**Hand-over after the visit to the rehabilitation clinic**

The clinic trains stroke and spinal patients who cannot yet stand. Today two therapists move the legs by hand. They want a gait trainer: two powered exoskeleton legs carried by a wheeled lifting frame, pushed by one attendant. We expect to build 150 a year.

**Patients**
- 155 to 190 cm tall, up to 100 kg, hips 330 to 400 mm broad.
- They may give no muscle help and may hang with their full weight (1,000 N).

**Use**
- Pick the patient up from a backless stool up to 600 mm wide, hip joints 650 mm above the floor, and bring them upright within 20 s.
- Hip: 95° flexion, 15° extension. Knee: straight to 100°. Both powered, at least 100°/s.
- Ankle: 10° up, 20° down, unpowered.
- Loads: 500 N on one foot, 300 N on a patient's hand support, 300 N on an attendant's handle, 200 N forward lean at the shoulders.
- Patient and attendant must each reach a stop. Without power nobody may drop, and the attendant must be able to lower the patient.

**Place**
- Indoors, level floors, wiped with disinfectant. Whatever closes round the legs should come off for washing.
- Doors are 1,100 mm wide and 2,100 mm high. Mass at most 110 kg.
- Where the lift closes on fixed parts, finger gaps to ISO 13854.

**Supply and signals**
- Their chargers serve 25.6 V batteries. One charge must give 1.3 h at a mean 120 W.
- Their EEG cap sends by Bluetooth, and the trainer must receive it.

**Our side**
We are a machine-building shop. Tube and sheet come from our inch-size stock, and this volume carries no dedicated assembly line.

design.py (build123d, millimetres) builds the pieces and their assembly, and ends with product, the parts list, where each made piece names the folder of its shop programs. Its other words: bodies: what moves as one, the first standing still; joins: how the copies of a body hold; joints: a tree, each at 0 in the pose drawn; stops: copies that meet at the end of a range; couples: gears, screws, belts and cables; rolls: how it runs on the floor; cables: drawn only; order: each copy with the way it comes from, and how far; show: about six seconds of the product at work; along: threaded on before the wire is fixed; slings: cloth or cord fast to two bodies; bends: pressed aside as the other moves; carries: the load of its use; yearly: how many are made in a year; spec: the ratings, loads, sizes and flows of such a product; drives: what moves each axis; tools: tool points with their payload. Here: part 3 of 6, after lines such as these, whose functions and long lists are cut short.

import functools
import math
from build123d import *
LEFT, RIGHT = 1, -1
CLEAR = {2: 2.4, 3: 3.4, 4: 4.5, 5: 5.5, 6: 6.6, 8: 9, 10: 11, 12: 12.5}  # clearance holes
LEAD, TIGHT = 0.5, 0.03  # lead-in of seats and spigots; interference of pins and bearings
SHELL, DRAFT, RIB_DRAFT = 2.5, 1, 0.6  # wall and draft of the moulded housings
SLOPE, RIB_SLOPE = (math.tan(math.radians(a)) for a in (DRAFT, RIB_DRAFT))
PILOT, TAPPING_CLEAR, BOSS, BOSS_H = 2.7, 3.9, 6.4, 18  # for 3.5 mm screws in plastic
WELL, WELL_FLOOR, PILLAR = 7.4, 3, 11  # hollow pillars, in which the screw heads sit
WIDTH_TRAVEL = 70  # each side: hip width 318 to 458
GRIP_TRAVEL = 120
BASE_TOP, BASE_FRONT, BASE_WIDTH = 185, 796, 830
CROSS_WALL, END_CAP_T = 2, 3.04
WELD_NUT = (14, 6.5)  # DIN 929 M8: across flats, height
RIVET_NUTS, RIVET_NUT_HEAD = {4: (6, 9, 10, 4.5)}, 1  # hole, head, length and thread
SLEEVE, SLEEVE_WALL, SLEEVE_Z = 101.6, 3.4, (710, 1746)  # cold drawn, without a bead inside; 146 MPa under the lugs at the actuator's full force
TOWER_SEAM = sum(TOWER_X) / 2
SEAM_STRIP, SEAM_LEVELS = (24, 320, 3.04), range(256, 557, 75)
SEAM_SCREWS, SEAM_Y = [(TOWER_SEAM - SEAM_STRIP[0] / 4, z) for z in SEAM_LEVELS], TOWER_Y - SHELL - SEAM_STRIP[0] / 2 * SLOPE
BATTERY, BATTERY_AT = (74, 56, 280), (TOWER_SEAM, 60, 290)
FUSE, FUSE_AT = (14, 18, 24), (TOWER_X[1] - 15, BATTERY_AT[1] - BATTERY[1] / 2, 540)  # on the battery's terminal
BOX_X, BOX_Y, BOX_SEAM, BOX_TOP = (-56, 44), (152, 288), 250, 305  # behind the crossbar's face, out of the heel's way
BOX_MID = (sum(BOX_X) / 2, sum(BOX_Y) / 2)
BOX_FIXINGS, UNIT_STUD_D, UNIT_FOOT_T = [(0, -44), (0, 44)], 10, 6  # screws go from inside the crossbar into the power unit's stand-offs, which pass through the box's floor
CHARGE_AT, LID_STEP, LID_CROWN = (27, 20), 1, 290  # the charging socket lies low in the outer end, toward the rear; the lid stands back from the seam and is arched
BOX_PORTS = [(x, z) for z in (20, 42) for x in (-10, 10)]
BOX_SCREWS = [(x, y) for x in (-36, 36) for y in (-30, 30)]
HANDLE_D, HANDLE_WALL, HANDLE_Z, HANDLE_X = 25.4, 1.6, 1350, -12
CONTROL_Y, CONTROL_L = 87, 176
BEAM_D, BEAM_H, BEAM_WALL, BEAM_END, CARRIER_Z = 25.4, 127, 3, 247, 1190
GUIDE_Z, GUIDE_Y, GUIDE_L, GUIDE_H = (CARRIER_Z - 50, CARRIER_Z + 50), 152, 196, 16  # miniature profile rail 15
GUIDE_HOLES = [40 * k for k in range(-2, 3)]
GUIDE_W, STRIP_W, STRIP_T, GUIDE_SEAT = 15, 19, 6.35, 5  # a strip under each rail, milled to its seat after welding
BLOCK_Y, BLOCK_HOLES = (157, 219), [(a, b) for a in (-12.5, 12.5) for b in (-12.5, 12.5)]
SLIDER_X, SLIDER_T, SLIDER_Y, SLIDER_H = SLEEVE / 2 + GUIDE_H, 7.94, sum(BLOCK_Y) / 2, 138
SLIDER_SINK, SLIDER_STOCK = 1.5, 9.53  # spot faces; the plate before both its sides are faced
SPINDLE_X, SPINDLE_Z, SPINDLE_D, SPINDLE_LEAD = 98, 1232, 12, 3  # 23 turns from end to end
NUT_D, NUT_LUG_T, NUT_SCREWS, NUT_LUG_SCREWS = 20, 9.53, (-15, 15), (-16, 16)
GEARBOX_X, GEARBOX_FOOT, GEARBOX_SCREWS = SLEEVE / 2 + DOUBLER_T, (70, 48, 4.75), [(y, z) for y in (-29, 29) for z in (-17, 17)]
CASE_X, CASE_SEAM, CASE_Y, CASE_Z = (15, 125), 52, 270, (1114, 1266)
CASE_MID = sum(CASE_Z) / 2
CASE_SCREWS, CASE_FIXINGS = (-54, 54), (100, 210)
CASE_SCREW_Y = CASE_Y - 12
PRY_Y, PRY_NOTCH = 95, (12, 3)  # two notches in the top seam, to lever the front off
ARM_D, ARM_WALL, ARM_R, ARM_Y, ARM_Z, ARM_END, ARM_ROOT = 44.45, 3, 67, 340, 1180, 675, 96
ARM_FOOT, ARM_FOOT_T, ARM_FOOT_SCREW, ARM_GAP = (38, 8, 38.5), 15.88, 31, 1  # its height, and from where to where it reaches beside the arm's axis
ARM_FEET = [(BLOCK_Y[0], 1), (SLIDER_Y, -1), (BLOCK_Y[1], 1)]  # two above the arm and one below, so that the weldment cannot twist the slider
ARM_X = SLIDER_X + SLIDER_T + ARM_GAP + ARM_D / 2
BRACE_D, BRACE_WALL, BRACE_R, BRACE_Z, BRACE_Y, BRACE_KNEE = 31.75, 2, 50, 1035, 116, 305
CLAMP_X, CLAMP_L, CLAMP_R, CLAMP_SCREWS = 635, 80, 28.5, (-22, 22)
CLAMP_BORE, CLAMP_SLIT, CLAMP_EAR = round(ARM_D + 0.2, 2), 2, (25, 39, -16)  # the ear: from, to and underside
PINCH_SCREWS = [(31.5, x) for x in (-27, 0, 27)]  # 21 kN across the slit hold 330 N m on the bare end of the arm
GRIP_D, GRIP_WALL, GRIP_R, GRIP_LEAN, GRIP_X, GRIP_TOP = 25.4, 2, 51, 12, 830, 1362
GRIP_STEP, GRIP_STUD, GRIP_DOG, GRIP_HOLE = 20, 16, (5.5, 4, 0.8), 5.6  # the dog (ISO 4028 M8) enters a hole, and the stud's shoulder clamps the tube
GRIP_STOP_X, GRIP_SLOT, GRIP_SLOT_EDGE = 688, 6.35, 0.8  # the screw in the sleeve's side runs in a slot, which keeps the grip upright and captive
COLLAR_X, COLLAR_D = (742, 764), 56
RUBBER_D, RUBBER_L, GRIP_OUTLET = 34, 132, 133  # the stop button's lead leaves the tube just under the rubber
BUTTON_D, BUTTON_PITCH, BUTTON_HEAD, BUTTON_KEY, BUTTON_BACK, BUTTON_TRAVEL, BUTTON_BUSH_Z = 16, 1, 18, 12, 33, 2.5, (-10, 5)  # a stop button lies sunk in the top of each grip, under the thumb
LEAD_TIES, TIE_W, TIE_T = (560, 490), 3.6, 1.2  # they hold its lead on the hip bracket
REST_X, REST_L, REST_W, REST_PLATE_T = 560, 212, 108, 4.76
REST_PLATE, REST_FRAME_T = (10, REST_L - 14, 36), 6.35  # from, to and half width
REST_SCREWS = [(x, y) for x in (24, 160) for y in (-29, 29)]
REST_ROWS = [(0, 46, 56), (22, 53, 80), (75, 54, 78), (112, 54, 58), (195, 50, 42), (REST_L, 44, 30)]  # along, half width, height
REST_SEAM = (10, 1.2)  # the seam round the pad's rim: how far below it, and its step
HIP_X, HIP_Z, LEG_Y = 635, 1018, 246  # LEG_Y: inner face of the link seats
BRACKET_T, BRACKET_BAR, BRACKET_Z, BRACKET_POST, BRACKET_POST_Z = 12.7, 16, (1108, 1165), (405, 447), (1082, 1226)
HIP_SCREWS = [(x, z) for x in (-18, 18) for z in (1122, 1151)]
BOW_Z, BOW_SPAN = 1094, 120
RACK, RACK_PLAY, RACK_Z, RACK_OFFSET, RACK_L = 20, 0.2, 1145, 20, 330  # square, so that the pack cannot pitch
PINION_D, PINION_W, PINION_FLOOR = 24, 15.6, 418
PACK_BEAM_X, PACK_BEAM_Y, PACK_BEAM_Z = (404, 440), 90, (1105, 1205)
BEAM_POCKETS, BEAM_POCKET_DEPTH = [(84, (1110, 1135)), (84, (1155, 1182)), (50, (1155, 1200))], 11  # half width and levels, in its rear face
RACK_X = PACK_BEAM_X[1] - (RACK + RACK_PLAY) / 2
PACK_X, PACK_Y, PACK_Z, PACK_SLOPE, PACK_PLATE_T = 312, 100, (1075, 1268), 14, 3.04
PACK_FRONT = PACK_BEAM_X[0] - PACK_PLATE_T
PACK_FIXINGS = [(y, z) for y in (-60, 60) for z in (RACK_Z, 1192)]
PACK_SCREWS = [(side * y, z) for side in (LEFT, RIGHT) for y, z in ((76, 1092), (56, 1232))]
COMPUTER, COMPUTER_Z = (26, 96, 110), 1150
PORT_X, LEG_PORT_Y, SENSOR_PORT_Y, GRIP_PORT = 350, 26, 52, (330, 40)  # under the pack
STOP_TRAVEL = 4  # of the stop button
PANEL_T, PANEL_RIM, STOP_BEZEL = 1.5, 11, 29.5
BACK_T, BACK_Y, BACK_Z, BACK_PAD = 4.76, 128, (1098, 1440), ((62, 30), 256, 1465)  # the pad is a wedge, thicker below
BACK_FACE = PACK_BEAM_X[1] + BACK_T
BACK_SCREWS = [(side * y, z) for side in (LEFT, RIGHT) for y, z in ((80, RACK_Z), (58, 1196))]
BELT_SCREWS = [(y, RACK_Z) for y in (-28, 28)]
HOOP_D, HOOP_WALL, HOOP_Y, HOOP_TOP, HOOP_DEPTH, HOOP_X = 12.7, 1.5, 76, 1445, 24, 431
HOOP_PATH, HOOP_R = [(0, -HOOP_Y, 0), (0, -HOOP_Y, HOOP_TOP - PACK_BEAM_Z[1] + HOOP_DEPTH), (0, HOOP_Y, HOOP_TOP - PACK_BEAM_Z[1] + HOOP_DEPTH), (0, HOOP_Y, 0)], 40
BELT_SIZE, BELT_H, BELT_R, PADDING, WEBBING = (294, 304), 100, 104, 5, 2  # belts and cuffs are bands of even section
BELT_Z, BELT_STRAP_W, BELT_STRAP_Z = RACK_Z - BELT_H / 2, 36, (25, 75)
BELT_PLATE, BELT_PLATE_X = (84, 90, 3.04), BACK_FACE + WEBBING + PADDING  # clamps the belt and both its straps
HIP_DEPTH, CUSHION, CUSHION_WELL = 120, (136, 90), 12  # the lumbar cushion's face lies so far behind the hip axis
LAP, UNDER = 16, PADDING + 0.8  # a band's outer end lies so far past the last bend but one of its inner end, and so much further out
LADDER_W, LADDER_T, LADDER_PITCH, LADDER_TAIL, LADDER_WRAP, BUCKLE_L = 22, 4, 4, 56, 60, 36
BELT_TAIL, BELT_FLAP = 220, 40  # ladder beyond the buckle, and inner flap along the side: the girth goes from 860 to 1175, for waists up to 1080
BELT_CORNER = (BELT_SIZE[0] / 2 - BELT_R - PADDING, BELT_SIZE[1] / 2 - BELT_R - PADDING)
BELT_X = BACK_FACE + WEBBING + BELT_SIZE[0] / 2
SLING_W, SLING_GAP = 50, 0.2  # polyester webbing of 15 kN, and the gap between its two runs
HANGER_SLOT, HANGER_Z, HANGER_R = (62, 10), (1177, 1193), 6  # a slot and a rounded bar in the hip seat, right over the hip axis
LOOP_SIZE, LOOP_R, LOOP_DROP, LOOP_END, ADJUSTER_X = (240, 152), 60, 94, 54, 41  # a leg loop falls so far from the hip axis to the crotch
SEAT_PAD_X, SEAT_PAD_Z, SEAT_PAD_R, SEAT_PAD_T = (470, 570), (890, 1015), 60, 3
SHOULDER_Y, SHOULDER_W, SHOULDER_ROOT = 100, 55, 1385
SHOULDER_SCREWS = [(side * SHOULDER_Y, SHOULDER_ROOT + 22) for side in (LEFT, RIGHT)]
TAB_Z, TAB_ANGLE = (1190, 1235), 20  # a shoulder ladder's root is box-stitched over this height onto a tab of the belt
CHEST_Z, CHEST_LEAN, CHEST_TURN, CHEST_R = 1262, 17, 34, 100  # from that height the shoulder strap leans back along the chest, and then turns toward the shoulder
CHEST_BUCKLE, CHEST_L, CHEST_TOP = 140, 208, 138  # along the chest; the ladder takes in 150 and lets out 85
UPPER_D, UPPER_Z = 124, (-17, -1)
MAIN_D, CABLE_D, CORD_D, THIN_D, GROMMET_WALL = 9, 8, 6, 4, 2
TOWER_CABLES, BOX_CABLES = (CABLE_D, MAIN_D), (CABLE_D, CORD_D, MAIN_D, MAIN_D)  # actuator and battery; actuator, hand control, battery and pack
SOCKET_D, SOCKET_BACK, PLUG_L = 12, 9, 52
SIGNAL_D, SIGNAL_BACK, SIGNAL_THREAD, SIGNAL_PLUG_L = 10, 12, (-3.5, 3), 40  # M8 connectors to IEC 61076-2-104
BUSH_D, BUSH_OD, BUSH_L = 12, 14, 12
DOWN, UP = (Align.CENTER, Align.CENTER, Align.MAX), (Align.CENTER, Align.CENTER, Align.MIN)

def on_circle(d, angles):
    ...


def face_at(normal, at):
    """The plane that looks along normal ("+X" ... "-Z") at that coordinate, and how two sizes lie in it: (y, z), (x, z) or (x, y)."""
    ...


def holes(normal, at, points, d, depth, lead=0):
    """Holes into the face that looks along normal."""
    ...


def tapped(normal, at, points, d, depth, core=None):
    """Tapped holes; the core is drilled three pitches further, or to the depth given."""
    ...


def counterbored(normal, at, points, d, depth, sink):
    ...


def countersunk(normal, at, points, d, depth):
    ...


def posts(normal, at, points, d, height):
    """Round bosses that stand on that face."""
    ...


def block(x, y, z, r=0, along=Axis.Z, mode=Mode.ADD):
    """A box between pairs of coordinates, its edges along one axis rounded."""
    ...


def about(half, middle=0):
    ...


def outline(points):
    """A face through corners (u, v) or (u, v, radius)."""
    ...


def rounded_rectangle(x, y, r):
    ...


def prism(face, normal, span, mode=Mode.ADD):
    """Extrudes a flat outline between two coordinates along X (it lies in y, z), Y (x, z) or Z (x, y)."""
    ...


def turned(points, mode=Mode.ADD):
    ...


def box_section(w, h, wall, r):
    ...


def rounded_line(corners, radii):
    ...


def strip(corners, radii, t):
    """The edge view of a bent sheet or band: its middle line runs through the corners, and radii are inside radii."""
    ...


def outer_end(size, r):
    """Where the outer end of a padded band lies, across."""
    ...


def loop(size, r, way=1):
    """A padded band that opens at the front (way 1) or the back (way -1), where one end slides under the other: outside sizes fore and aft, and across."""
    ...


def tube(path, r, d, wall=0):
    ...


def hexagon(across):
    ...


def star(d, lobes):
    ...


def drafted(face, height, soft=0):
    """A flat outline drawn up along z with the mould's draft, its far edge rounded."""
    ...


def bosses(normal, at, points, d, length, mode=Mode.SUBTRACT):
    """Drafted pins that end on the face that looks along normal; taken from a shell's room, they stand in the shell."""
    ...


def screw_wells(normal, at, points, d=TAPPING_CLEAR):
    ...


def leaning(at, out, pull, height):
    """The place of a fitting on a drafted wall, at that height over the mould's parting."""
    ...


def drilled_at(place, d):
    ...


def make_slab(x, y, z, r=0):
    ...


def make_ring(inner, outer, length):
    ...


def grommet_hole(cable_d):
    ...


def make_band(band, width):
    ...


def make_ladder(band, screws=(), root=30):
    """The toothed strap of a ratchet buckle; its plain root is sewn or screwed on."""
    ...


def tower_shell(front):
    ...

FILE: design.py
def make_seam_strip():
    """Bonded into the front half of the tall housing; the back half is screwed to it."""
    width, length, t = SEAM_STRIP
    with BuildPart() as lap:
        block(about(width / 2, TOWER_SEAM), about(length / 2, sum(SEAM_LEVELS) / len(SEAM_LEVELS)), about(t / 2), 3)
        holes("+Z", t / 2, SEAM_SCREWS, 3, t)
    return lap.part


def make_tower_front():
    return tower_shell(True)


def make_tower_back():
    return tower_shell(False)


def make_battery():
    """With the fuse holder on its terminal."""
    with BuildPart() as battery:
        add(make_slab(*BATTERY, 5))
        add(axes(Vector(FUSE_AT) - Vector(BATTERY_AT), X, -Y) * make_slab(*FUSE, 2))
    return battery.part


def make_main_switch():
    with BuildPart() as switch:
        turned([(0, -32), (22, -32), (22, 0), (34, 0), (34, 3), (22, 3), (22, 10.1), (27, 10.1), (27, 17, 2), (0, 17)])
    return switch.part


def make_switch_lever():
    with BuildPart() as lever:
        prism(outline([(-19, 20, 18), (-19, -62, 14), (19, -62, 14), (19, 20, 18)]), "Z", (3.05, 10.05))
        holes("+Z", 10.05, [(0, 0)], 22.1, 7)
        posts("+Z", 10, [(0, -46)], 24, 24)
    return lever.part


def make_panel_nut(d):
    with BuildPart() as nut:
        prism(hexagon(d + 3.5), "Z", (0, d / 4))
        holes("-Z", 0, [(0, 0)], d, d / 4)
    return nut.part


def make_panel_socket():
    with BuildPart() as socket:
        turned([(0, -SOCKET_BACK), (SOCKET_D, -SOCKET_BACK, LEAD), (SOCKET_D, 0), (17, 0), (17, 3, LEAD), (SOCKET_D, 3), (SOCKET_D, 11, LEAD), (0, 11)])
    return socket.part


def make_cable_plug():
    with BuildPart() as plug:
        turned([(0, 11), (SOCKET_D, 11), (SOCKET_D, 3), (17, 3, LEAD), (17, 15, LEAD), (15, 15), (15, 34), (CABLE_D + 2, PLUG_L), (0, PLUG_L)])
    return plug.part


def make_signal_socket():
    floor, face = SIGNAL_THREAD
    with BuildPart() as socket:
        turned([(0, -SIGNAL_BACK), (SIGNAL_D, -SIGNAL_BACK, LEAD), (SIGNAL_D, 0), (13, 0), (13, face, LEAD), (8, face), (8, floor - 0.5), (0, floor - 0.5)])
    return socket.part


def make_signal_plug():
    tip, face = SIGNAL_THREAD
    with BuildPart() as plug:
        turned([(0, tip), (8, tip, LEAD), (8, face), (10, face), (10, 8), (12.5, 8, LEAD), (12.5, 28), (THIN_D + 3, SIGNAL_PLUG_L), (0, SIGNAL_PLUG_L)])
    return plug.part


def make_socket_cap():
    with BuildPart() as cap:
        turned([(0, 11), (SOCKET_D, 11), (SOCKET_D, 3), (16, 3, LEAD), (16, 13, 1), (0, 13)])
    return cap.part


def make_grommet(cable_d):
    """It grips the cable, and its tail guards the bend."""
    hole = grommet_hole(cable_d)
    with BuildPart() as grommet:
        turned([(cable_d, -4), (hole, -4, 0.8), (hole, 0), (hole + 4, 0), (hole + 4, 2), (cable_d + 2, 8), (cable_d, 8)])
    return grommet.part


BOX_H, LID_H = BOX_SEAM - BASE_TOP, BOX_TOP - BOX_SEAM
LID_BOSS = LID_H - BOSS_H - 2
BOX_PLACE = Pos(*BOX_MID, BOX_SEAM) * Rot(0, 180, 0)


def box_plan(inset):
    """The outline of box and lid just past their seam, which is z = 0."""
    x, y = (s[1] - s[0] - 2 * inset + 2 * SLOPE for s in (BOX_X, BOX_Y))
    return Pos(0, 0, -1) * rounded_rectangle(x, y, 12 - inset)


def box_body(inset):
    return drafted(box_plan(inset), BOX_H - inset + 1, 4 - inset)


def lid_body(inset):
    with BuildPart() as body:
        add(drafted(box_plan(inset + LID_STEP), LID_H + 2))
        with Locations(Pos(0, 0, LID_H - LID_CROWN) * Rot(0, 90, 0)):
            Cylinder(LID_CROWN - inset, 200, mode=Mode.INTERSECT)
        fillet(body.faces().sort_by(Axis.Z)[-1].edges(), 5 - inset)
    return body.part


def box_ports():
    return [leaning((x, (BOX_Y[0] - BOX_Y[1]) / 2, BOX_H - z), (0, -1, 0), (0, 0, 1), BOX_H - z) for x, z in BOX_PORTS]


CHARGE_PORT = leaning((CHARGE_AT[0], (BOX_Y[1] - BOX_Y[0]) / 2, BOX_H - CHARGE_AT[1]), (0, 1, 0), (0, 0, 1), BOX_H - CHARGE_AT[1])


def box_moulding():
    """Drawn upside down, as it leaves the mould; its pillars are cored from underneath, and reach into the lid."""
    with BuildPart() as box:
        add(box_body(0))
        add(box_body(SHELL), mode=Mode.SUBTRACT)
        block(about(100), about(100), (-2, 0), mode=Mode.SUBTRACT)
        bosses("-Z", -LID_BOSS, BOX_SCREWS, PILLAR, LID_BOSS + BOX_H - 1, Mode.ADD)
        screw_wells("-Z", -LID_BOSS, BOX_SCREWS)
        holes("+Z", BOX_H, BOX_FIXINGS, UNIT_STUD_D + 0.6, SHELL)
    return box.part


def make_power_box():
    with BuildPart() as box:
        add(box_moulding())
        for place, d in zip(box_ports(), BOX_CABLES):
            drilled_at(place, grommet_hole(d))
        drilled_at(CHARGE_PORT, SOCKET_D + 0.4)
    return box.part


def make_power_lid():
    with BuildPart() as lid:
        add(lid_body(0))
        add(lid_body(SHELL), mode=Mode.SUBTRACT)
        block(about(100), about(100), (-2, 0), mode=Mode.SUBTRACT)
        bosses("-Z", LID_BOSS, BOX_SCREWS, BOSS, BOSS_H - 1, Mode.ADD)
        holes("-Z", LID_BOSS, BOX_SCREWS, PILOT, BOSS_H - SHELL)
    return lid.part


def make_power_unit():
    with BuildPart() as unit:
        block(about(20), about(52), (0, UNIT_FOOT_T), 3)
        block(about(26), about(36), (2, 70), 3)
        posts("+Z", -SHELL, BOX_FIXINGS, UNIT_STUD_D, SHELL)
        holes("-Z", -SHELL, BOX_FIXINGS, 5, SHELL + UNIT_FOOT_T)
    return unit.part


def make_hand_control():
    """It hangs by its hook on the attendant's handle, whose tube lies along y."""
    r = HANDLE_D / 2
    with BuildPart() as control:
        posts("+Y", -9, [(0, 0)], HANDLE_D + 8, 18)
        block(about(20), about(9), (-20, 0), mode=Mode.SUBTRACT)
        holes("+Y", 9, [(0, 0)], HANDLE_D, 18)
        block((-r - 4, -r), about(9), (-60, 0))
        prism(outline([(-15, -42, 6), (15, -42, 6), (11, -CONTROL_L, 8), (-11, -CONTROL_L, 8)]), "Y", about(24))
        posts("-X", -11, [(0, -102), (0, -130)], 18, 6)
        posts("-X", -11, [(0, -76)], 24, 12)  # the attendant's stop key
    return control.part


# ================================================================ carrier
BEAM_X = SLEEVE / 2 - GUIDE_SEAT - BEAM_D / 2


def make_beam():
    """Drawn for the left side; turned over, it is the right one."""
    with BuildPart() as beam:
        prism(box_section(BEAM_D, BEAM_H, BEAM_WALL, 4), "Y", (SLEEVE / 2, BEAM_END))
        holes("+X", BEAM_D / 2, [(GUIDE_Y + y, z - CARRIER_Z) for y in GUIDE_HOLES for z in GUIDE_Z], 3, BEAM_WALL)
        holes("-X", -BEAM_D / 2, [(y, 0) for y in CASE_FIXINGS], RIVET_NUTS[4][0], BEAM_WALL)
    return beam.part


def make_beam_cap():
    """Closes the beam, so that its section keeps its shape under the arm's torque."""
    return make_slab(BEAM_D, BEAM_H, END_CAP_T, 4)


def make_rail_strip():
    """The rail lies on its milled seat and against the shoulder below."""
    with BuildPart() as bar:
        block(about(GUIDE_L / 2), about(STRIP_W / 2), (0, STRIP_T))
        block(about(GUIDE_L / 2), (-GUIDE_W / 2, STRIP_W / 2), (GUIDE_SEAT, STRIP_T), mode=Mode.SUBTRACT)
        holes("+Z", GUIDE_SEAT, [(x, 0) for x in GUIDE_HOLES], 3, GUIDE_SEAT)
    return bar.part


def make_profile_rail():
    with BuildPart() as rail:
        block(about(GUIDE_L / 2), about(GUIDE_W / 2), (0, 10))
        for side in (LEFT, RIGHT):
            block(about(GUIDE_L / 2), about(1.2, side * 7.5), (6, 8), mode=Mode.SUBTRACT)
        holes("+Z", 10, [(x, 0) for x in GUIDE_HOLES], 3.5, 10)
        holes("+Z", 10, [(x, 0) for x in GUIDE_HOLES], 6, 4.5)
    return rail.part


def make_rail_block():
    with BuildPart() as carriage:
        block(about(29.4), about(16), (4, GUIDE_H))
        block(about(29.4), about(7.53), (4, 10.03), mode=Mode.SUBTRACT)
        for side in (LEFT, RIGHT):
            block(about(29.4), about(1.15, side * 7.5), (6.03, 7.97))
        holes("+Z", GUIDE_H, BLOCK_HOLES, 3, 4.5)
    return carriage.part


SLIDER_SCREWS = [(y - SLIDER_Y + a, z - CARRIER_Z + b) for y in BLOCK_Y for z in GUIDE_Z for a, b in BLOCK_HOLES]


def make_slider():
    """A finished plate, the flat seat of four carriages; arm and nut lug are screwed to it."""
    with BuildPart() as slider:
        block(about(56), about(SLIDER_H / 2), (0, SLIDER_T), 3)
        counterbored("+Z", SLIDER_T, SLIDER_SCREWS, 3, SLIDER_T, SLIDER_SINK)
        holes("+Z", SLIDER_T, [(y - SLIDER_Y, ARM_Z - CARRIER_Z + up * ARM_FOOT_SCREW) for y, up in ARM_FEET], 8, SLIDER_T)
        countersunk("-Z", 0, [(0, SPINDLE_Z - CARRIER_Z + z) for z in NUT_LUG_SCREWS], 5, SLIDER_T)
    return slider.part


def make_nut_lug():
    root = SLIDER_X + SLIDER_T - SPINDLE_X
    with BuildPart() as lug:
        prism(outline([(root, -23), (22, -23, 12), (22, 23, 12), (root, 23)]), "Z", about(NUT_LUG_T / 2))
        holes("+Z", NUT_LUG_T / 2, [(0, 0)], NUT_D + 0.6, NUT_LUG_T)
        holes("+Z", NUT_LUG_T / 2, [(x, 0) for x in NUT_SCREWS], CLEAR[4], NUT_LUG_T)
        tapped("-X", root, [(z, 0) for z in NUT_LUG_SCREWS], 5, 10)
    return lug.part


NUT_FACE = SLIDER_Y - NUT_LUG_T / 2


def make_width_gearbox():
    with BuildPart() as box:
        block((GEARBOX_X - SPINDLE_X, GEARBOX_X - SPINDLE_X + GEARBOX_FOOT[2]), about(GEARBOX_FOOT[0] / 2), about(GEARBOX_FOOT[1] / 2), 4, Axis.X)
        block((GEARBOX_X - SPINDLE_X, 20), about(18), about(24), 4, Axis.Y)
        holes("+Y", 18, [(0, 0)], 16.06, 36)
        holes("-Z", -24, [(0, 0)], 8.06, 12)
        holes("-Z", -20, [(0, 0)], 12.2, 6.2)
        block(about(12.2), about(10.1), about(12.2), mode=Mode.SUBTRACT)
        holes("-X", GEARBOX_X - SPINDLE_X, GEARBOX_SCREWS, CLEAR[5], GEARBOX_FOOT[2])
    return box.part


def make_width_screw():
    inner, outer = NUT_FACE - 6 - WIDTH_TRAVEL, NUT_FACE + 20
    half = [(23.8, 6), (19, 6), (19, 10), (16, 10), (16, inner), (SPINDLE_D - 0.1, inner), (SPINDLE_D - 0.1, outer), (18, outer), (18, outer + 3), (0, outer + 3)]
    with BuildPart() as screw:
        turned([(d, -z) for d, z in half[::-1]] + half)
    return screw.part


def make_width_nut():
    with BuildPart() as nut:
        block(about(21), about(12), (-6, 0), 8)
        Cylinder(NUT_D / 2, 20, align=UP)
        holes("+Z", 20, [(0, 0)], SPINDLE_D, 26)
        holes("+Z", 0, [(x, 0) for x in NUT_SCREWS], 4, 6)
    return nut.part


KNOB_Z = CASE_Z[0] - 4


def make_bevel_shaft():
    low = KNOB_Z - SPINDLE_Z
    with BuildPart() as shaft:
        turned([(0, low - 11), (6, low - 11, LEAD), (6, low), (8, low), (8, -19.9), (12, -19.9), (12, -13.9), (8, -13.9), (8, -12.1), (0, -12.1)])
    return shaft.part


def make_star_knob(d, thread, stud, dog=None):
    """DIN 6336, with a stud of that length and its dog (diameter, length, point), or a tapped bush if there is none."""
    with BuildPart() as knob:
        Cylinder(0.19 * d, d / 3, align=UP)
        prism(star(d, 7), "Z", (0.31 * d, 0.65 * d))
        if stud:
            turned([(0, -stud - dog[1]), (dog[0], -stud - dog[1], dog[2]), (dog[0], -stud), (thread, -stud, 0.4), (thread, 0), (0, 0)])
        else:
            holes("-Z", 0, [(0, 0)], thread, 12)
    return knob.part


CASE_H, CASE_FRONT, CASE_BACK = CASE_Z[1] - CASE_Z[0], CASE_X[1] - CASE_SEAM, CASE_SEAM - CASE_X[0]
CASE_BOSS = CASE_FRONT - BOSS_H
CASE_POSTS = [(side * CASE_SCREW_Y, z) for side in (LEFT, RIGHT) for z in CASE_SCREWS]


def case_body(depth, inset):
    """A side of the carrier housing as a solid; x is across the machine, and the seam is z = 0."""
    plan = rounded_rectangle(2 * (CASE_Y - inset + SLOPE), CASE_H - 2 * (inset - SLOPE), 12 - inset)
    return drafted(Pos(0, 0, -1) * plan, depth - inset + 1, 6 - inset)


def beside_sleeve():
    with BuildPart() as gap:
        prism(outline([(-400, -2), (SLEEVE / 2 + 0.5, -2), (SLEEVE / 2 + 0.5 + 100 * SLOPE, 98), (-400, 98)]), "Y", about(CASE_H))
    return gap.part


def make_carrier_back():
    """One of the two rear cups of the carrier housing; its pillars reach into the front."""
    fixings, beam = [(y, 0) for y in CASE_FIXINGS], CASE_SEAM - BEAM_X + BEAM_D / 2 + RIVET_NUT_HEAD
    with BuildPart() as cup:
        add(case_body(CASE_BACK, 0))
        add(case_body(CASE_BACK, SHELL), mode=Mode.SUBTRACT)
        block(about(300), about(100), (-2, 0), mode=Mode.SUBTRACT)
        add(beside_sleeve(), mode=Mode.SUBTRACT)
        bosses("-Z", beam, fixings, 10, CASE_BACK - beam - 1, Mode.ADD)
        holes("+Z", CASE_BACK, fixings, CLEAR[4], 10)
        bosses("-Z", -CASE_BOSS, CASE_POSTS[:2], PILLAR, CASE_BOSS + CASE_BACK - 1, Mode.ADD)
        screw_wells("-Z", -CASE_BOSS, CASE_POSTS[:2])
    return cup.part


def case_notches():
    """Windows for the arms at the ends, notches in the top seam, and the slot for the braces below."""
    windows = [drafted(Pos(side * 252, ARM_Z - CASE_MID, -1) * rounded_rectangle(72, ARM_D + 10, 4), CASE_FRONT + 6) for side in (LEFT, RIGHT)]
    notches = [drafted(Pos(side * PRY_Y, CASE_H / 2, -1) * rounded_rectangle(PRY_NOTCH[0], 14, 3), PRY_NOTCH[1] + 1) for side in (LEFT, RIGHT)]
    return [*windows, *notches, drafted(Pos(0, -CASE_H / 2, -1) * rounded_rectangle(2 * BRACE_Y + BRACE_D + 8, 14, 3), ARM_X + BRACE_D / 2 + 3 - CASE_SEAM)]

def make_carrier_front():
    with BuildPart() as shell:
        add(case_body(CASE_FRONT, 0))
        add(case_body(CASE_FRONT, SHELL), mode=Mode.SUBTRACT)
        block(about(300), about(100), (-2, 0), mode=Mode.SUBTRACT)
        add(case_notches(), mode=Mode.SUBTRACT)
        bosses("-Z", CASE_BOSS, CASE_POSTS, BOSS, BOSS_H - 1, Mode.ADD)
        holes("-Z", CASE_BOSS, CASE_POSTS, PILOT, BOSS_H - SHELL)
    return shell.part


# ================================================================ arms and rests
ARM_PATH = [(ARM_X, ARM_ROOT, 0), (ARM_X, ARM_Y, 0), (ARM_END, ARM_Y, 0)]


def make_arm():
    with BuildPart() as arm:
        tube(ARM_PATH, ARM_R, ARM_D, ARM_WALL)
        holes("+Z", ARM_D / 2, [(CLAMP_X + x, ARM_Y) for x in CLAMP_SCREWS], CLEAR[6], ARM_D)
    return arm.part


def make_arm_foot():
    """A saddle that is welded to the arm; drawn about the arm's axis, which is z."""
    (height, near, far), sole = ARM_FOOT, -ARM_D / 2 - ARM_GAP
    with BuildPart() as foot:
        block((sole, sole + height), (near, far), about(ARM_FOOT_T / 2))
        holes("+Z", ARM_FOOT_T / 2, [(0, 0)], ARM_D, ARM_FOOT_T)
        holes("-X", sole, [(ARM_FOOT_SCREW, 0)], CLEAR[8], height)
    return foot.part


def brace_path(side):
    rise = ARM_Z - BRACE_Z
    return [(BRACE_KNEE + rise, side * ARM_Y, rise), (BRACE_KNEE, side * ARM_Y, 0), (ARM_X, side * ARM_Y, 0), (ARM_X, side * BRACE_Y, 0), (ARM_X, side * BRACE_Y, rise)]


def make_brace(side):
    """Both ends are coped to the arm."""
    first, *_, last = path = brace_path(side)
    with BuildPart() as brace:
        tube(path, BRACE_R, BRACE_D, BRACE_WALL)
        holes("+X", first[0] + 30, [first[1:]], ARM_D, 90)
        holes("+Y", last[1] + 25, [last[::2]], ARM_D, 50)
    return brace.part


def make_left_brace():
    return make_brace(LEFT)


def make_right_brace():
    return make_brace(RIGHT)


CLAMP_FOOT = LEG_Y + UPPER_Z[1] + BRACKET_T - ARM_Y


def make_arm_clamp():
    """A slit clamp that joins the hip seat to the arm; drawn about the arm's axis, which is z."""
    (low, high), (root, tip, under) = (z - ARM_Z for z in BRACKET_Z), CLAMP_EAR
    with BuildPart() as clamp:
        prism(outline([(CLAMP_FOOT, low), (-6, low, 14), (root, -30, 12), (root, under, 1), (tip, under, 2), (tip, CLAMP_R, 6), (-CLAMP_R, CLAMP_R, 8), (-CLAMP_R, high, 12), (CLAMP_FOOT, high)]), "Z", about(CLAMP_L / 2))
        holes("+Z", CLAMP_L / 2, [(0, 0)], CLAMP_BORE, CLAMP_L, LEAD)
        block((-56, -6), (low + 7, high - 13), about(CLAMP_L / 2), 10, mode=Mode.SUBTRACT)
        block((0, tip), about(CLAMP_SLIT / 2), about(CLAMP_L / 2), mode=Mode.SUBTRACT)
        holes("-Y", under, PINCH_SCREWS, CLEAR[6], -under)
        tapped("-Y", CLAMP_SLIT / 2, PINCH_SCREWS, 6, 16)
        holes("+Y", CLAMP_R, [(0, x) for x in CLAMP_SCREWS], CLEAR[6], CLAMP_R)
        tapped("-X", CLAMP_FOOT, [(z - ARM_Z, x) for x, z in HIP_SCREWS], 8, 17)
    return clamp.part


SPIGOT_D = ARM_D - 2 * ARM_WALL - 0.25
GRIP_BORE, SPIGOT_L, COLLAR_Z = 25.8, 74, [x - ARM_END for x in COLLAR_X]
GRIP_SLEEVE = [(GRIP_BORE, -SPIGOT_L, LEAD), (SPIGOT_D, -SPIGOT_L, 1), (SPIGOT_D, 0), (ARM_D, 0, LEAD), (ARM_D, COLLAR_Z[0]), (COLLAR_D, COLLAR_Z[0], 1), (COLLAR_D, COLLAR_Z[1], 1), (GRIP_BORE, COLLAR_Z[1], LEAD)]
GRIP_LOCK_X = sum(COLLAR_X) / 2


def make_grip_sleeve():
    with BuildPart() as sleeve:
        turned(GRIP_SLEEVE)
        holes("+Y", ARM_D / 2, [(0, CLAMP_X + x - ARM_END) for x in CLAMP_SCREWS], 6, ARM_D / 2)
        holes("-Y", -COLLAR_D / 2, [(0, GRIP_LOCK_X - ARM_END)], 8, COLLAR_D / 2)
        holes("+X", ARM_D / 2, [(0, GRIP_STOP_X - ARM_END)], 6, ARM_D)  # stop screw, left or right
        holes("+Z", COLLAR_X[1] - ARM_END, on_circle(COLLAR_D + 10, range(0, 360, 60)), 19, COLLAR_X[1] - COLLAR_X[0])  # finger flutes
    return sleeve.part


GRIP_RISE = GRIP_TOP - ARM_Z
GRIP_SLOT_ENDS = (GRIP_STOP_X - GRIP_TRAVEL + 0.15, GRIP_STOP_X - 0.15)
GRIP_PATH = [(GRIP_STOP_X - GRIP_TRAVEL - 22, 0, 0), (GRIP_X, 0, 0), (GRIP_X + GRIP_RISE * math.tan(math.radians(GRIP_LEAN)), 0, GRIP_RISE)]
GRIP_END = Pos(GRIP_PATH[-1]) * Rot(0, GRIP_LEAN, 0)
GRIP_GROMMET = GRIP_END * face_at("-X", -GRIP_D / 2)(0, -GRIP_OUTLET)
GRIP_FIXINGS = [(GRIP_PATH[0][0] + 7, 0), tuple((GRIP_END * Pos(0, 0, -100)).position)[::2]]  # hidden holes, which hold it on the mill


def make_grip_tube():
    with BuildPart() as grip:
        tube(GRIP_PATH, GRIP_R, GRIP_D, GRIP_WALL)
        drilled_at(GRIP_GROMMET, grommet_hole(THIN_D))
        holes("-Z", -GRIP_D / 2, [(GRIP_LOCK_X - s, 0) for s in range(0, GRIP_TRAVEL + 1, GRIP_STEP)], GRIP_HOLE, GRIP_D / 2)
        for normal, side in (("+Y", 1), ("-Y", -1)):
            holes(normal, side * GRIP_D / 2, GRIP_FIXINGS, CLEAR[5], GRIP_D / 2, GRIP_SLOT_EDGE)
        for plane in (Plane.XZ, Plane.XZ.reverse()):
            with BuildSketch(plane.offset(GRIP_D / 2 - GRIP_SLOT_EDGE)) as slot:
                SlotCenterPoint((sum(GRIP_SLOT_ENDS) / 2, 0), (GRIP_SLOT_ENDS[1], 0), GRIP_SLOT)
            extrude(amount=-2 * GRIP_WALL, mode=Mode.SUBTRACT)
            extrude(slot.sketch, amount=1, taper=-45, mode=Mode.SUBTRACT)
    return grip.part


def make_rubber_grip():
    mouth, seat = BUTTON_HEAD / 2 + 0.5, BUTTON_BUSH_Z[1]
    with BuildPart() as grip:
        revolve(Plane.XZ * outline([(mouth, seat), (GRIP_D / 2, seat), (GRIP_D / 2, 8 - RUBBER_L), (RUBBER_D / 2, 8 - RUBBER_L, 2), (RUBBER_D / 2, 10, 7), (mouth, 10)]), axis=Axis.Z)
    return grip.part


BUTTON_SPIGOT = GRIP_D - 2 * GRIP_WALL - 0.25
BUTTON_BUSH = [(BUTTON_D, BUTTON_BUSH_Z[0]), (BUTTON_SPIGOT, BUTTON_BUSH_Z[0], LEAD), (BUTTON_SPIGOT, 0), (GRIP_D - 0.5, 0), (GRIP_D - 0.5, BUTTON_BUSH_Z[1], LEAD), (BUTTON_D, BUTTON_BUSH_Z[1])]


def make_button_bush():
    """Bonded into the grip tube's end, and tapped M16 x 1 for the stop button."""
    with BuildPart() as bush:
        turned(BUTTON_BUSH)
    return bush.part


def make_grip_stop_body():
    with BuildPart() as body:
        turned([(0, -26), (BUTTON_D - 1.5, -26), (BUTTON_D - 1.5, -15), (BUTTON_D, -15), (BUTTON_D, 0), (BUTTON_HEAD, 0), (BUTTON_HEAD, 2, LEAD), (BUTTON_KEY + 0.1, 2), (BUTTON_KEY + 0.1, -4 - BUTTON_TRAVEL), (0, -4 - BUTTON_TRAVEL)])
        block(about(4.5), about(1.4), (-BUTTON_BACK, -26))  # solder tabs
    return body.part


def make_grip_stop_head():
    with BuildPart() as head:
        turned([(0, -4), (BUTTON_KEY, -4), (BUTTON_KEY, 5, 1), (0, 5)])
    return head.part


def make_cable_tie():
    """Closed round the hip bracket's upper bar and the lead on it."""
    half = BRACKET_T / 2
    bundle = outline([(-half, -BRACKET_BAR), (half, -BRACKET_BAR), (half, 0), (0, THIN_D + 0.5, THIN_D / 2), (-half, 0)])
    with BuildPart() as tie:
        prism(Face(bundle.outer_wire().offset_2d(TIE_T)) - bundle, "X", about(TIE_W / 2))
        block(about(3), about(3), (-BRACKET_BAR - 4.5, -BRACKET_BAR))
    return tie.part


def make_rest_plate():
    with BuildPart() as plate:
        block(REST_PLATE[:2], about(REST_PLATE[2]), (0, REST_PLATE_T), 12)
        holes("+Z", REST_PLATE_T, [(CLAMP_X + x - REST_X, 0) for x in CLAMP_SCREWS], CLEAR[6], REST_PLATE_T)
        holes("+Z", REST_PLATE_T, REST_SCREWS, CLEAR[4], REST_PLATE_T)
    return plate.part


def rest_recess():
    with BuildPart() as recess:
        block(REST_PLATE[:2], about(REST_PLATE[2]), (0, REST_FRAME_T), 12)
    return recess.part


def make_rest_frame():
    """Bonded into the pad, which is screwed on by it from below."""
    start, end, half = REST_PLATE
    with BuildPart() as frame:
        block((start + 0.3, end - 0.3), about(half - 0.3), (0, REST_FRAME_T), 12)
        block((start + 9, end - 9), about(half - 13), (0, REST_FRAME_T), 6, mode=Mode.SUBTRACT)
        holes("+Z", REST_FRAME_T, REST_SCREWS, 4, REST_FRAME_T)
    return frame.part


def make_forearm_pad():
    """A trough of moulded foam, higher round the elbow."""
    with BuildPart() as pad:
        for x, half, high in REST_ROWS:
            rim, (below, step) = half - 0.07 * high, REST_SEAM
            seam = half - 0.07 * (high - below)
            flank = [(half, 0), (seam, high - below), (seam - step, high - below), (rim - step, high, 5), (rim - 13, high, 5), (rim - 22, 18, 9)]
            edge = outline(flank + [(-y, *rest) for y, *rest in flank[::-1]])
            add(Plane.YZ.offset(x) * edge)
        loft(ruled=True)
        for z, less in ((-1, 0), (90, 26)):  # rounded, leaning ends
            with BuildSketch(Plane.XY.offset(z)):
                with Locations((REST_L / 2, 0)):
                    RectangleRounded(REST_L - 2 - less, REST_W + 6 - less / 4, 24)
        loft(mode=Mode.INTERSECT)
        add(rest_recess(), mode=Mode.SUBTRACT)
    return pad.part


# ================================================================ pelvis and pack
RACK_LEVELS, RACK_HALF, BRACKET_Y = (RACK_Z - RACK_OFFSET, RACK_Z + RACK_OFFSET), RACK / 2, LEG_Y + UPPER_Z[1] + BRACKET_T / 2


def make_hip_bracket():
    (rear, front), (low, high), (foot, top), end = BRACKET_POST, BRACKET_Z, BRACKET_POST_Z, HIP_X + CLAMP_L / 2
    with BuildPart() as bracket:
        prism(outline([(rear, foot, 3), (front, foot, 3), (front, low, 8), (end, low, 8), (end, high, 8), (front, high, 12), (front, top, 3), (rear, top, 3)]), "Z", (0, BRACKET_T))
        holes("+Z", BRACKET_T, [(HIP_X + x, z) for x, z in HIP_SCREWS], CLEAR[8], BRACKET_T)
        for z in RACK_LEVELS:  # a window for the left or the right rack, which a screw draws against its rear edge
            block((RACK_X - RACK_HALF, RACK_X + RACK_HALF + 0.4), about(RACK_HALF + 0.2, z), (0, BRACKET_T), mode=Mode.SUBTRACT)
        holes("-X", rear, [(z, BRACKET_T / 2) for z in RACK_LEVELS], CLEAR[5], RACK_X - rear)
        block((front + 22, HIP_X - 54), (low + BRACKET_BAR, high - BRACKET_BAR), (0, BRACKET_T), 12, mode=Mode.SUBTRACT)
        holes("+X", front, [(BOW_Z + z, BRACKET_T / 2) for z in (0, BOW_SPAN)], CLEAR[5], front - rear)
    return bracket.part


def make_bow_handle():
    with BuildPart() as bow:
        tube([(0, 0, 0), (-40, 0, 0), (-40, 0, BOW_SPAN), (0, 0, BOW_SPAN)], 22, 15)
        holes("+X", 0, [(0, 0), (0, BOW_SPAN)], 5, 14)
    return bow.part


def make_rack():
    """Module 2, 20 x 20; its teeth face -y."""
    with BuildPart() as rack:
        block(about(RACK_HALF), about(RACK_HALF), (0, RACK_L), 0.5)
        # where the pinion runs, the teeth are drawn to their pitch line
        block((RACK_X - PINION_FLOOR - PINION_W - 0.6, RACK), (-RACK, PINION_D / 2 - RACK_OFFSET), (40, RACK_L), mode=Mode.SUBTRACT)
        holes("+X", RACK_HALF, [(0, BRACKET_T / 2)], 5, 13)
    return rack.part


def make_pinion():
    return make_ring(8.03, PINION_D - 0.2, PINION_W)


def make_pack_beam():
    rear, front = PACK_BEAM_X
    with BuildPart() as beam:
        block(PACK_BEAM_X, about(PACK_BEAM_Y), PACK_BEAM_Z, 4, Axis.X)
        for z in RACK_LEVELS:  # hard anodised and greased channels, which the back plate closes
            block(about((RACK + RACK_PLAY) / 2, RACK_X), about(PACK_BEAM_Y), about((RACK + RACK_PLAY) / 2, z), mode=Mode.SUBTRACT)
        for half, levels in BEAM_POCKETS:
            block((rear, rear + BEAM_POCKET_DEPTH), about(half), levels, 8, Axis.X, Mode.SUBTRACT)
        holes("+X", front, [(0, RACK_Z)], 30, front - PINION_FLOOR)
        holes("-X", rear, [(0, RACK_Z)], 6, PINION_FLOOR - rear)
        tapped("-X", rear, PACK_FIXINGS, 4, 8)
        tapped("+X", front, BACK_SCREWS + BELT_SCREWS, 5, 12)
        holes("+Z", PACK_BEAM_Z[1], [(HOOP_X, side * HOOP_Y) for side in (LEFT, RIGHT)], HOOP_D + 0.1, HOOP_DEPTH)
        holes("-X", rear, [(side * HOOP_Y, PACK_BEAM_Z[1] - HOOP_DEPTH / 2) for side in (LEFT, RIGHT)], 6, HOOP_X - rear)
    return beam.part


COMPUTER_SCREWS = [(y, COMPUTER_Z + z) for y in (-40, 40) for z in (-62, 62)]


def make_pack_plate():
    with BuildPart() as plate:
        block(about(PACK_Y), PACK_Z, (0, PACK_PLATE_T), 8)
        holes("+Z", PACK_PLATE_T, PACK_FIXINGS, CLEAR[4], PACK_PLATE_T)
        holes("+Z", PACK_PLATE_T, PACK_SCREWS + COMPUTER_SCREWS, 3, PACK_PLATE_T)
    return plate.part


def pack_top():
    """The sloping top of the pack, where the stop button sits."""
    x = (PACK_X + PACK_FRONT) / 2
    return Pos(x, 0, PACK_Z[1] - (PACK_FRONT - x) * math.tan(math.radians(PACK_SLOPE))) * Rot(0, -PACK_SLOPE, 0)


def pack_body(inset):
    """The pack as a solid, from just past its open front."""
    plan = outline([(PACK_FRONT + 1, -PACK_Y + inset), (PACK_FRONT + 1, PACK_Y - inset), (PACK_X + inset, PACK_Y - 1.6 - inset, 36 - inset), (PACK_X + inset, -PACK_Y + 1.6 + inset, 36 - inset)])
    floor = Plane(origin=(PACK_FRONT, 0, PACK_Z[0] + inset), z_dir=(SLOPE, 0, 1))
    body = Solid.extrude(Pos(0, 0, PACK_Z[0] - 10) * plan, (0, 0, 300)).split(Plane(pack_top()).offset(-inset), Keep.BOTTOM).split(floor, Keep.TOP)
    return body.fillet(8 - inset, [e for f in (body.faces().sort_by(Axis.Z)[k] for k in (0, -1)) for e in f.edges() if e.center().X < PACK_FRONT - 1])


def pack_port(y, x=PORT_X):
    return leaning((x, y, PACK_Z[0]), (0, 0, -1), (-1, 0, 0), PACK_FRONT - x)


def signal_ports(side):
    """For the leads of that side's hip encoder and grip button."""
    return [pack_port(side * SENSOR_PORT_Y), pack_port(side * GRIP_PORT[1], GRIP_PORT[0])]


def pack_moulding():
    with BuildPart() as room:
        add(pack_body(SHELL))
        bosses("+X", PACK_FRONT + 1, PACK_SCREWS, PILLAR, PACK_FRONT - PACK_X + 1)
    with BuildPart() as shell:
        add(pack_body(0))
        add(room.part, mode=Mode.SUBTRACT)
        block((PACK_FRONT, PACK_FRONT + 2), about(200), about(200, RACK_Z), mode=Mode.SUBTRACT)
        screw_wells("+X", PACK_FRONT, PACK_SCREWS, CLEAR[3])
    return shell.part


def make_pack_shell():
    with BuildPart() as shell:
        add(pack_moulding())
        drilled_at(pack_top(), 22.5)
        for across, d in ((about(LEG_PORT_Y), SOCKET_D + 0.4), ([0], grommet_hole(MAIN_D))):
            for y in across:
                drilled_at(pack_port(y), d)
        for port in signal_ports(LEFT) + signal_ports(RIGHT):
            drilled_at(port, SIGNAL_D + 0.2)
    return shell.part


def make_pack_panel():
    """The fascia round the stop button, on the pack's sloping top."""
    deep, half = (PACK_FRONT - PACK_X) / 2 / math.cos(math.radians(PACK_SLOPE)), PACK_Y - PANEL_RIM
    with BuildPart() as panel:
        prism(outline([(deep - 4, -half, 4), (deep - 4, half, 4), (PANEL_RIM - deep, half, 27), (PANEL_RIM - deep, -half, 27)]), "Z", (0, PANEL_T))
        holes("+Z", PANEL_T, [(0, 0)], STOP_BEZEL + 1, PANEL_T)
    return panel.part


def make_computer():
    x, y, z = COMPUTER
    with BuildPart() as computer:
        block((-x, 0), about(y / 2), about(z / 2, COMPUTER_Z), 4, Axis.X)
        block((-2, 0), about(y / 2), about(z / 2 + 13, COMPUTER_Z), 4, Axis.X)
        holes("+X", 0, COMPUTER_SCREWS, CLEAR[3], 2)
    return computer.part


def make_stop_body():
    with BuildPart() as body:
        turned([(0, -14), (22, -14), (22, 0), (STOP_BEZEL, 0), (STOP_BEZEL, 8, 1), (16.1, 8), (16.1, 1), (0, 1)])
        block(about(7.5), about(7.5), (-40, -14))
    return body.part


def make_stop_head():
    with BuildPart() as head:
        revolve(Plane.XZ * outline([(0, 1 + STOP_TRAVEL), (8, 1 + STOP_TRAVEL), (8, 13), (15, 13), (15, 24, 5), (0, 24)]), axis=Axis.Z)
    return head.part


def make_back_plate():
    with BuildPart() as plate:
        block(about(BACK_Y), BACK_Z, (0, BACK_T), 24)
        holes("+Z", BACK_T, BACK_SCREWS + BELT_SCREWS + SHOULDER_SCREWS, CLEAR[5], BACK_T)
        block(about(84), (1236, 1362), (0, BACK_T), 24, mode=Mode.SUBTRACT)
    return plate.part


def make_back_pad():
    """It stands over the belt; its upper corners leave room for the shoulder straps."""
    ((thick, thin), wide, top), low, inner = BACK_PAD, BELT_Z + BELT_H + 9, SHOULDER_Y - SHOULDER_W / 2 - 1
    half = [(wide / 2, low, 24), (wide / 2, SHOULDER_ROOT - 2, 16), (inner, SHOULDER_ROOT - 2, 3), (inner, top, 36)]
    with BuildPart() as pad:
        add(drafted(outline(half + [(-y, z, r) for y, z, r in half[::-1]]), thick + 1))
        split(bisect_by=Plane(origin=(0, low, thick), z_dir=(0, thick - thin, top - low)), keep=Keep.BOTTOM)
        fillet(pad.faces().sort_by(Axis.Z)[-1].edges(), 8)
    return pad.part


CUSHION_T = HIP_X - HIP_DEPTH - BELT_PLATE_X - BELT_PLATE[2]


def cushion_wells():
    """The key's way to the belt's screws."""
    with BuildPart() as pins:
        bosses("+Z", CUSHION_T, [(y, 0) for y, _ in BELT_SCREWS], CUSHION_WELL, CUSHION_T, Mode.ADD)
    return pins.part


def make_lumbar_cushion():
    """Firm foam, which brings the wearer's hip joint onto the hip axis."""
    with BuildPart() as cushion:
        add(drafted(rounded_rectangle(*CUSHION, 20), CUSHION_T, 14))
        add(cushion_wells(), mode=Mode.SUBTRACT)
    return cushion.part


def make_belt_plate():
    with BuildPart() as plate:
        block(about(BELT_PLATE[0] / 2), about(BELT_PLATE[1] / 2), (0, BELT_PLATE[2]), 10)
        holes("+Z", BELT_PLATE[2], [(y, 0) for y, _ in BELT_SCREWS], CLEAR[5], BELT_PLATE[2])
    return plate.part


def make_hoop():
    with BuildPart() as hoop:
        tube(HOOP_PATH, HOOP_R, HOOP_D, HOOP_WALL)
    return hoop.part


def belt_strap_band():
    """Webbing all round the belt, from its outer end to its inner one."""
    x, y, end = (BELT_SIZE[0] + WEBBING) / 2, (BELT_SIZE[1] + WEBBING) / 2, outer_end(BELT_SIZE, BELT_R)
    return ([(x, end), (x, y), (-x, y), (-x, -y), (x - UNDER, -y), (x - UNDER, end - LAP + 4)], [BELT_R + PADDING] * 4, WEBBING)


def belt_band():
    """Its inner end runs on along the side, so that the ends still overlap at the largest girth."""
    corners, radii, t = loop(BELT_SIZE, BELT_R)
    return ([*corners[:-1], (corners[-1][0] - BELT_FLAP, corners[-1][1])], radii, t)


def leg_loop_band(side):
    """From its outer end at the hip it goes back, through the crotch and up in front, and its inner end slides under the outer one."""
    x, y = (LOOP_SIZE[0] - PADDING) / 2, side * (LOOP_SIZE[1] - PADDING) / 2
    return ([(LOOP_END, y), (-x, y), (-x, -y), (x, -y), (x, y - side * UNDER), (-LOOP_END, y - side * UNDER)], [LOOP_R] * 4, PADDING)


BELT, BELT_STRAP = belt_band(), belt_strap_band()
SLING_IN, SLING_OUT, SLING_LOW = LEG_Y + UPPER_Z[0] - WEBBING / 2, LEG_Y + UPPER_Z[1] + WEBBING / 2, HIP_Z - SLING_W / 2
SLING_Y, SLING_Z = SLING_IN - WEBBING - SLING_GAP, (HANGER_Z[0] - WEBBING / 2, HANGER_Z[1] + WEBBING / 2)
SEAT_STRAP = ([(SLING_Y, SLING_LOW), (SLING_Y, SLING_Z[1]), (SLING_OUT, SLING_Z[1]), (SLING_OUT, SLING_Z[0]), (SLING_IN, SLING_Z[0]), (SLING_IN, SLING_LOW)], [HANGER_R] * 4, WEBBING)
LOOP_Y, SEAT_PAD_Y = SLING_Y - (WEBBING + LOOP_SIZE[1]) / 2, LEG_Y - 1 - PADDING - SEAT_PAD_T / 2
SEAT_PAD = ([(SEAT_PAD_X[1], SEAT_PAD_Y), (SEAT_PAD_X[0], SEAT_PAD_Y), (SEAT_PAD_X[0], -SEAT_PAD_Y), (SEAT_PAD_X[1], -SEAT_PAD_Y)], [SEAT_PAD_R] * 2, SEAT_PAD_T)
TAB_R = BELT_R + PADDING + LADDER_T / 2 - 0.6
TAB_TURN = math.degrees(math.asin((SHOULDER_Y - BELT_CORNER[1]) / TAB_R))


def belt_corner(side):
    """The middle of a front bend of the belt, turned toward its tab; on the right lies the belt's inner end."""
    return Pos(BELT_CORNER[0] - UNDER * (side == RIGHT), side * BELT_CORNER[1], 0) * Rot(0, 0, side * TAB_TURN)


def ladder_root(side):
    return Pos(BELT_X, 0, 0) * belt_corner(side) * Pos(TAB_R, 0, 0)


CHEST_X = ladder_root(LEFT).position.X


def on_chest(along, beyond=0, under=0):
    """A point (x, z) so far along the chest and beyond its turn, on the middle line of the shoulder ladder or so far under it."""
    p = Pos(CHEST_X, CHEST_Z) * Rot(0, 0, CHEST_LEAN) * Pos(-under, along) * Rot(0, 0, CHEST_TURN) * Pos(0, beyond)
    return (p.position.X, p.position.Y)


STRAP_UNDER, CHEST_HALF = (LADDER_T + PADDING) / 2, math.tan(math.radians(CHEST_TURN / 2))
SHOULDER = ([(BACK_FACE + PADDING / 2, SHOULDER_ROOT), (BACK_FACE + PADDING / 2, 1484), on_chest(CHEST_L, CHEST_TOP, STRAP_UNDER), on_chest(CHEST_L, 0, STRAP_UNDER), on_chest(CHEST_BUCKLE, 0, STRAP_UNDER)], [60, 70, CHEST_R], PADDING)
LADDER_FOOT, LADDER_TURN = CHEST_Z - 6, CHEST_L + STRAP_UNDER * CHEST_HALF
SHOULDER_LADDER = ([on_chest(LADDER_TURN, 38), on_chest(LADDER_TURN), on_chest(0), (CHEST_X, LADDER_FOOT)], [CHEST_R + PADDING, 10], LADDER_T)


def shoulder_ladder(side):
    """Its root lies on the belt's tab, and it twists from there into the line of the shoulder strap."""
    section, root = Face.make_rect(LADDER_T, LADDER_W).outer_wire(), ladder_root(side)
    with BuildPart() as ladder:
        add(Solid.make_loft([root * Pos(0, 0, z) * section for z in TAB_Z] + [Pos(CHEST_X, side * SHOULDER_Y, LADDER_FOOT) * section], ruled=True))
        with Locations(root * Pos(-TAB_R, 0, TAB_Z[0])):
            Cylinder(BELT_R + PADDING, TAB_Z[1] - TAB_Z[0], align=UP, mode=Mode.SUBTRACT)
        add(Pos(0, side * SHOULDER_Y, 0) * Rot(90, 0, 0) * make_ladder(SHOULDER_LADDER, root=LADDER_PITCH))
    return ladder.part


def make_seat_strap():
    """It carries the wearer: it goes round the bar of a hip seat, and both its ends are box-stitched to a leg loop."""
    return make_band(SEAT_STRAP, SLING_W)


def leg_loop(side):
    """Padded webbing round the top of the thigh; between its level runs at hip and crotch it falls evenly."""
    corners, radii, t = leg_loop_band(side)
    runs = rounded_line(corners, [r + t / 2 for r in radii]).order_edges()
    behind, ahead = (sum(run.length for run in half) for half in (runs[1:4], runs[5:8]))
    section, level = Face.make_rect(SLING_W, t).outer_wire(), 0
    with BuildPart() as band:
        for run, slope in zip(runs, [0, *[-LOOP_DROP / behind] * 3, 0, *[LOOP_DROP / ahead] * 3, 0]):
            shares = [k / 6 for k in range(7)] if run.geom_type == GeomType.CIRCLE else (0, 1)
            add(Solid.make_loft([Plane(origin=run @ s + Vector(0, 0, level + slope * s * run.length), x_dir=(0, 0, 1), z_dir=run % s) * section for s in shares]))
            level += slope * run.length
    return band.part


def make_left_leg_loop():
    return leg_loop(LEFT)


def make_right_leg_loop():
    return leg_loop(RIGHT)


def make_seat_pad():
    """Spacer fabric round the buttocks, sewn to both sling wings: it lies behind the thighs in walking, and under them in sitting."""
    return make_band(SEAT_PAD, SEAT_PAD_Z[1] - SEAT_PAD_Z[0])


def make_adjuster():
    """It closes a leg loop: its knurled middle bar jams both runs of the webbing under load."""
    # the webbing is drawn padded and straight through it
    half = (UNDER + PADDING) / 2 + 1.5
    with BuildPart() as adjuster:
        block(about(SLING_W / 2 + 5), about(half), about(11), 3, Axis.Y)
        block(about(SLING_W / 2), about(half), about(5), 2, Axis.Y, Mode.SUBTRACT)
        for y in about(UNDER / 2):
            block(about(SLING_W / 2 + 0.3), about(PADDING / 2 - 0.2, y), about(11), mode=Mode.SUBTRACT)
    return adjuster.part


def make_waist_belt():
    tab = Plane.XZ * outline([(BELT_R, BELT_H), (BELT_R + PADDING, BELT_H), (BELT_R + PADDING, TAB_Z[1] - BELT_Z), (BELT_R, TAB_Z[1] - BELT_Z)])
    with BuildPart() as belt:
        prism(strip(*BELT), "Z", (0, BELT_H))
        for side in (LEFT, RIGHT):
            add(belt_corner(side) * Rot(0, 0, -TAB_ANGLE / 2) * Solid.revolve(tab, TAB_ANGLE, Axis.Z))
        holes("-X", -BELT_SIZE[0] / 2, [(y, z - BELT_Z) for y, z in BELT_SCREWS], CLEAR[5], PADDING + 1)
    return belt.part


def make_belt_strap():
    return make_band(BELT_STRAP, BELT_STRAP_W)


def make_shoulder_strap():
    with BuildPart() as strap:
        prism(strip(*SHOULDER), "Z", (0, SHOULDER_W))
        holes("-X", BACK_FACE, [(SHOULDER_SCREWS[0][1], SHOULDER_W / 2)], CLEAR[5], PADDING + 1)
    return strap.part


# ================================================================ standard parts
HEADS = {"ISO4762": {2: (3.8, 2, 1.5), 3: (5.5, 3, 2.5), 4: (7, 4, 3), 5: (8.5, 5, 4), 6: (10, 6, 5), 8: (13, 8, 6), 12: (18, 12, 10)},
         "ISO7380": {3: (5.7, 1.65, 2), 4: (7.6, 2.2, 2.5), 5: (9.5, 2.75, 3), 6: (10.5, 3.3, 4), 8: (14, 4.4, 5)}}  # diameter, height, key
NUTS = {5: (8, 4.7, 6.2), 10: (16, 8.4, 11.4), 12: (18, 10.8, 14.4)}  # across flats, height of the hexagon, height


def make_screw(kind, d, length):
    with BuildPart() as screw:
        if kind == "TAPPING":
            turned([(0, -length), (0.2 * d, -length), (d, 0.8 * d - length), (d, 0), (1.9 * d, 0), (1.9 * d, 0.48 * d), (1.25 * d, 0.83 * d), (0, 0.83 * d)])
            for size in ((0.9 * d, 0.2 * d), (0.2 * d, 0.9 * d)):
                block(about(size[0] / 2), about(size[1] / 2), (0.35 * d, d), mode=Mode.SUBTRACT)
        elif kind == "ISO4017":
            turned([(0, -length), (d, -length, 0.12 * d), (d, 0), (0, 0)])
            prism(hexagon(NUTS[d][0]), "Z", (0, 0.64 * d))
        else:
            head, high, key = HEADS[kind][d] if kind in HEADS else (2.24 * d, 0, d / 2)
            top = {"ISO4762": [(d, 0), (head, 0), (head, high, 0.09 * d)], "ISO7380": [(d, 0), (head, 0), (head, 0.15 * high), (0.9 * head, 0.45 * high), (0.66 * head, 0.85 * high), (0.44 * head, high)],
                   "ISO10642": [(d, -0.62 * d), (head, 0)], "ISO4026": [(d, 0)]}[kind]
            turned([(0, -length), (d, -length, 0.12 * d), *top, (0, high)])
            prism(hexagon(key), "Z", (high - 0.5 * d, high), Mode.SUBTRACT)
    return screw.part


def make_shoulder_screw(d, length, thread, reach):
    with BuildPart() as screw:
        turned([(0, -reach), (thread, -reach, 0.8), (thread, 0), (d - 0.02, 0), (d - 0.02, length), (1.5 * d + (d < 10), length), (1.5 * d + (d < 10), length + 0.67 * d, LEAD), (0, length + 0.67 * d)])
        prism(hexagon(d / 2), "Z", (length + 0.25 * d, length + d), Mode.SUBTRACT)
    return screw.part


def make_nut(d):
    across, hexagon_h, height = NUTS[d]
    with BuildPart() as nut:
        turned([(d, 0), (across, 0), (1.16 * across, 0.09 * d), (1.16 * across, hexagon_h - 0.09 * d), (across, hexagon_h), (0.94 * across, hexagon_h), (0.94 * across, height, 0.07 * across), (d, height)])
        prism(hexagon(across), "Z", (0, height), Mode.INTERSECT)
    return nut.part


def make_weld_nut():
    with BuildPart() as nut:
        prism(hexagon(WELD_NUT[0]), "Z", (0, WELD_NUT[1]))
        holes("-Z", 0, [(0, 0)], 8, WELD_NUT[1])
    return nut.part


def make_rivet_nut(d):
    # drawn without the collar that folds behind the wall
    hole, head, length, threaded = RIVET_NUTS[d]
    with BuildPart() as nut:
        turned([(d, -length), (hole, -length, 0.4), (hole, 0), (head, 0), (head, RIVET_NUT_HEAD), (d + 0.6, RIVET_NUT_HEAD), (d + 0.6, threaded - length), (d, threaded - length)])
    return nut.part


def make_pin(d, length):
    with BuildPart() as pin:
        turned([(0, 0), (d, 0, 0.1 * d), (d, length, 0.1 * d), (0, length)])
    return pin.part


def make_bush():
    with BuildPart() as bush:
        turned([(BUSH_D + 0.04, 1 - BUSH_L), (BUSH_OD, 1 - BUSH_L, LEAD), (BUSH_OD, 0), (20, 0), (20, 1), (BUSH_D + 0.04, 1)])
    return bush.part


# ================================================================ the pieces
ALU, STEEL, ALLOY, CASE_STEEL, STAINLESS, SHEET_ALU = "aluminium 6061-T6", "mild steel S235", "alloy steel 42CrMo4", "case-hardening steel 16MnCr5", "stainless steel 304", "aluminium 5052-H32"
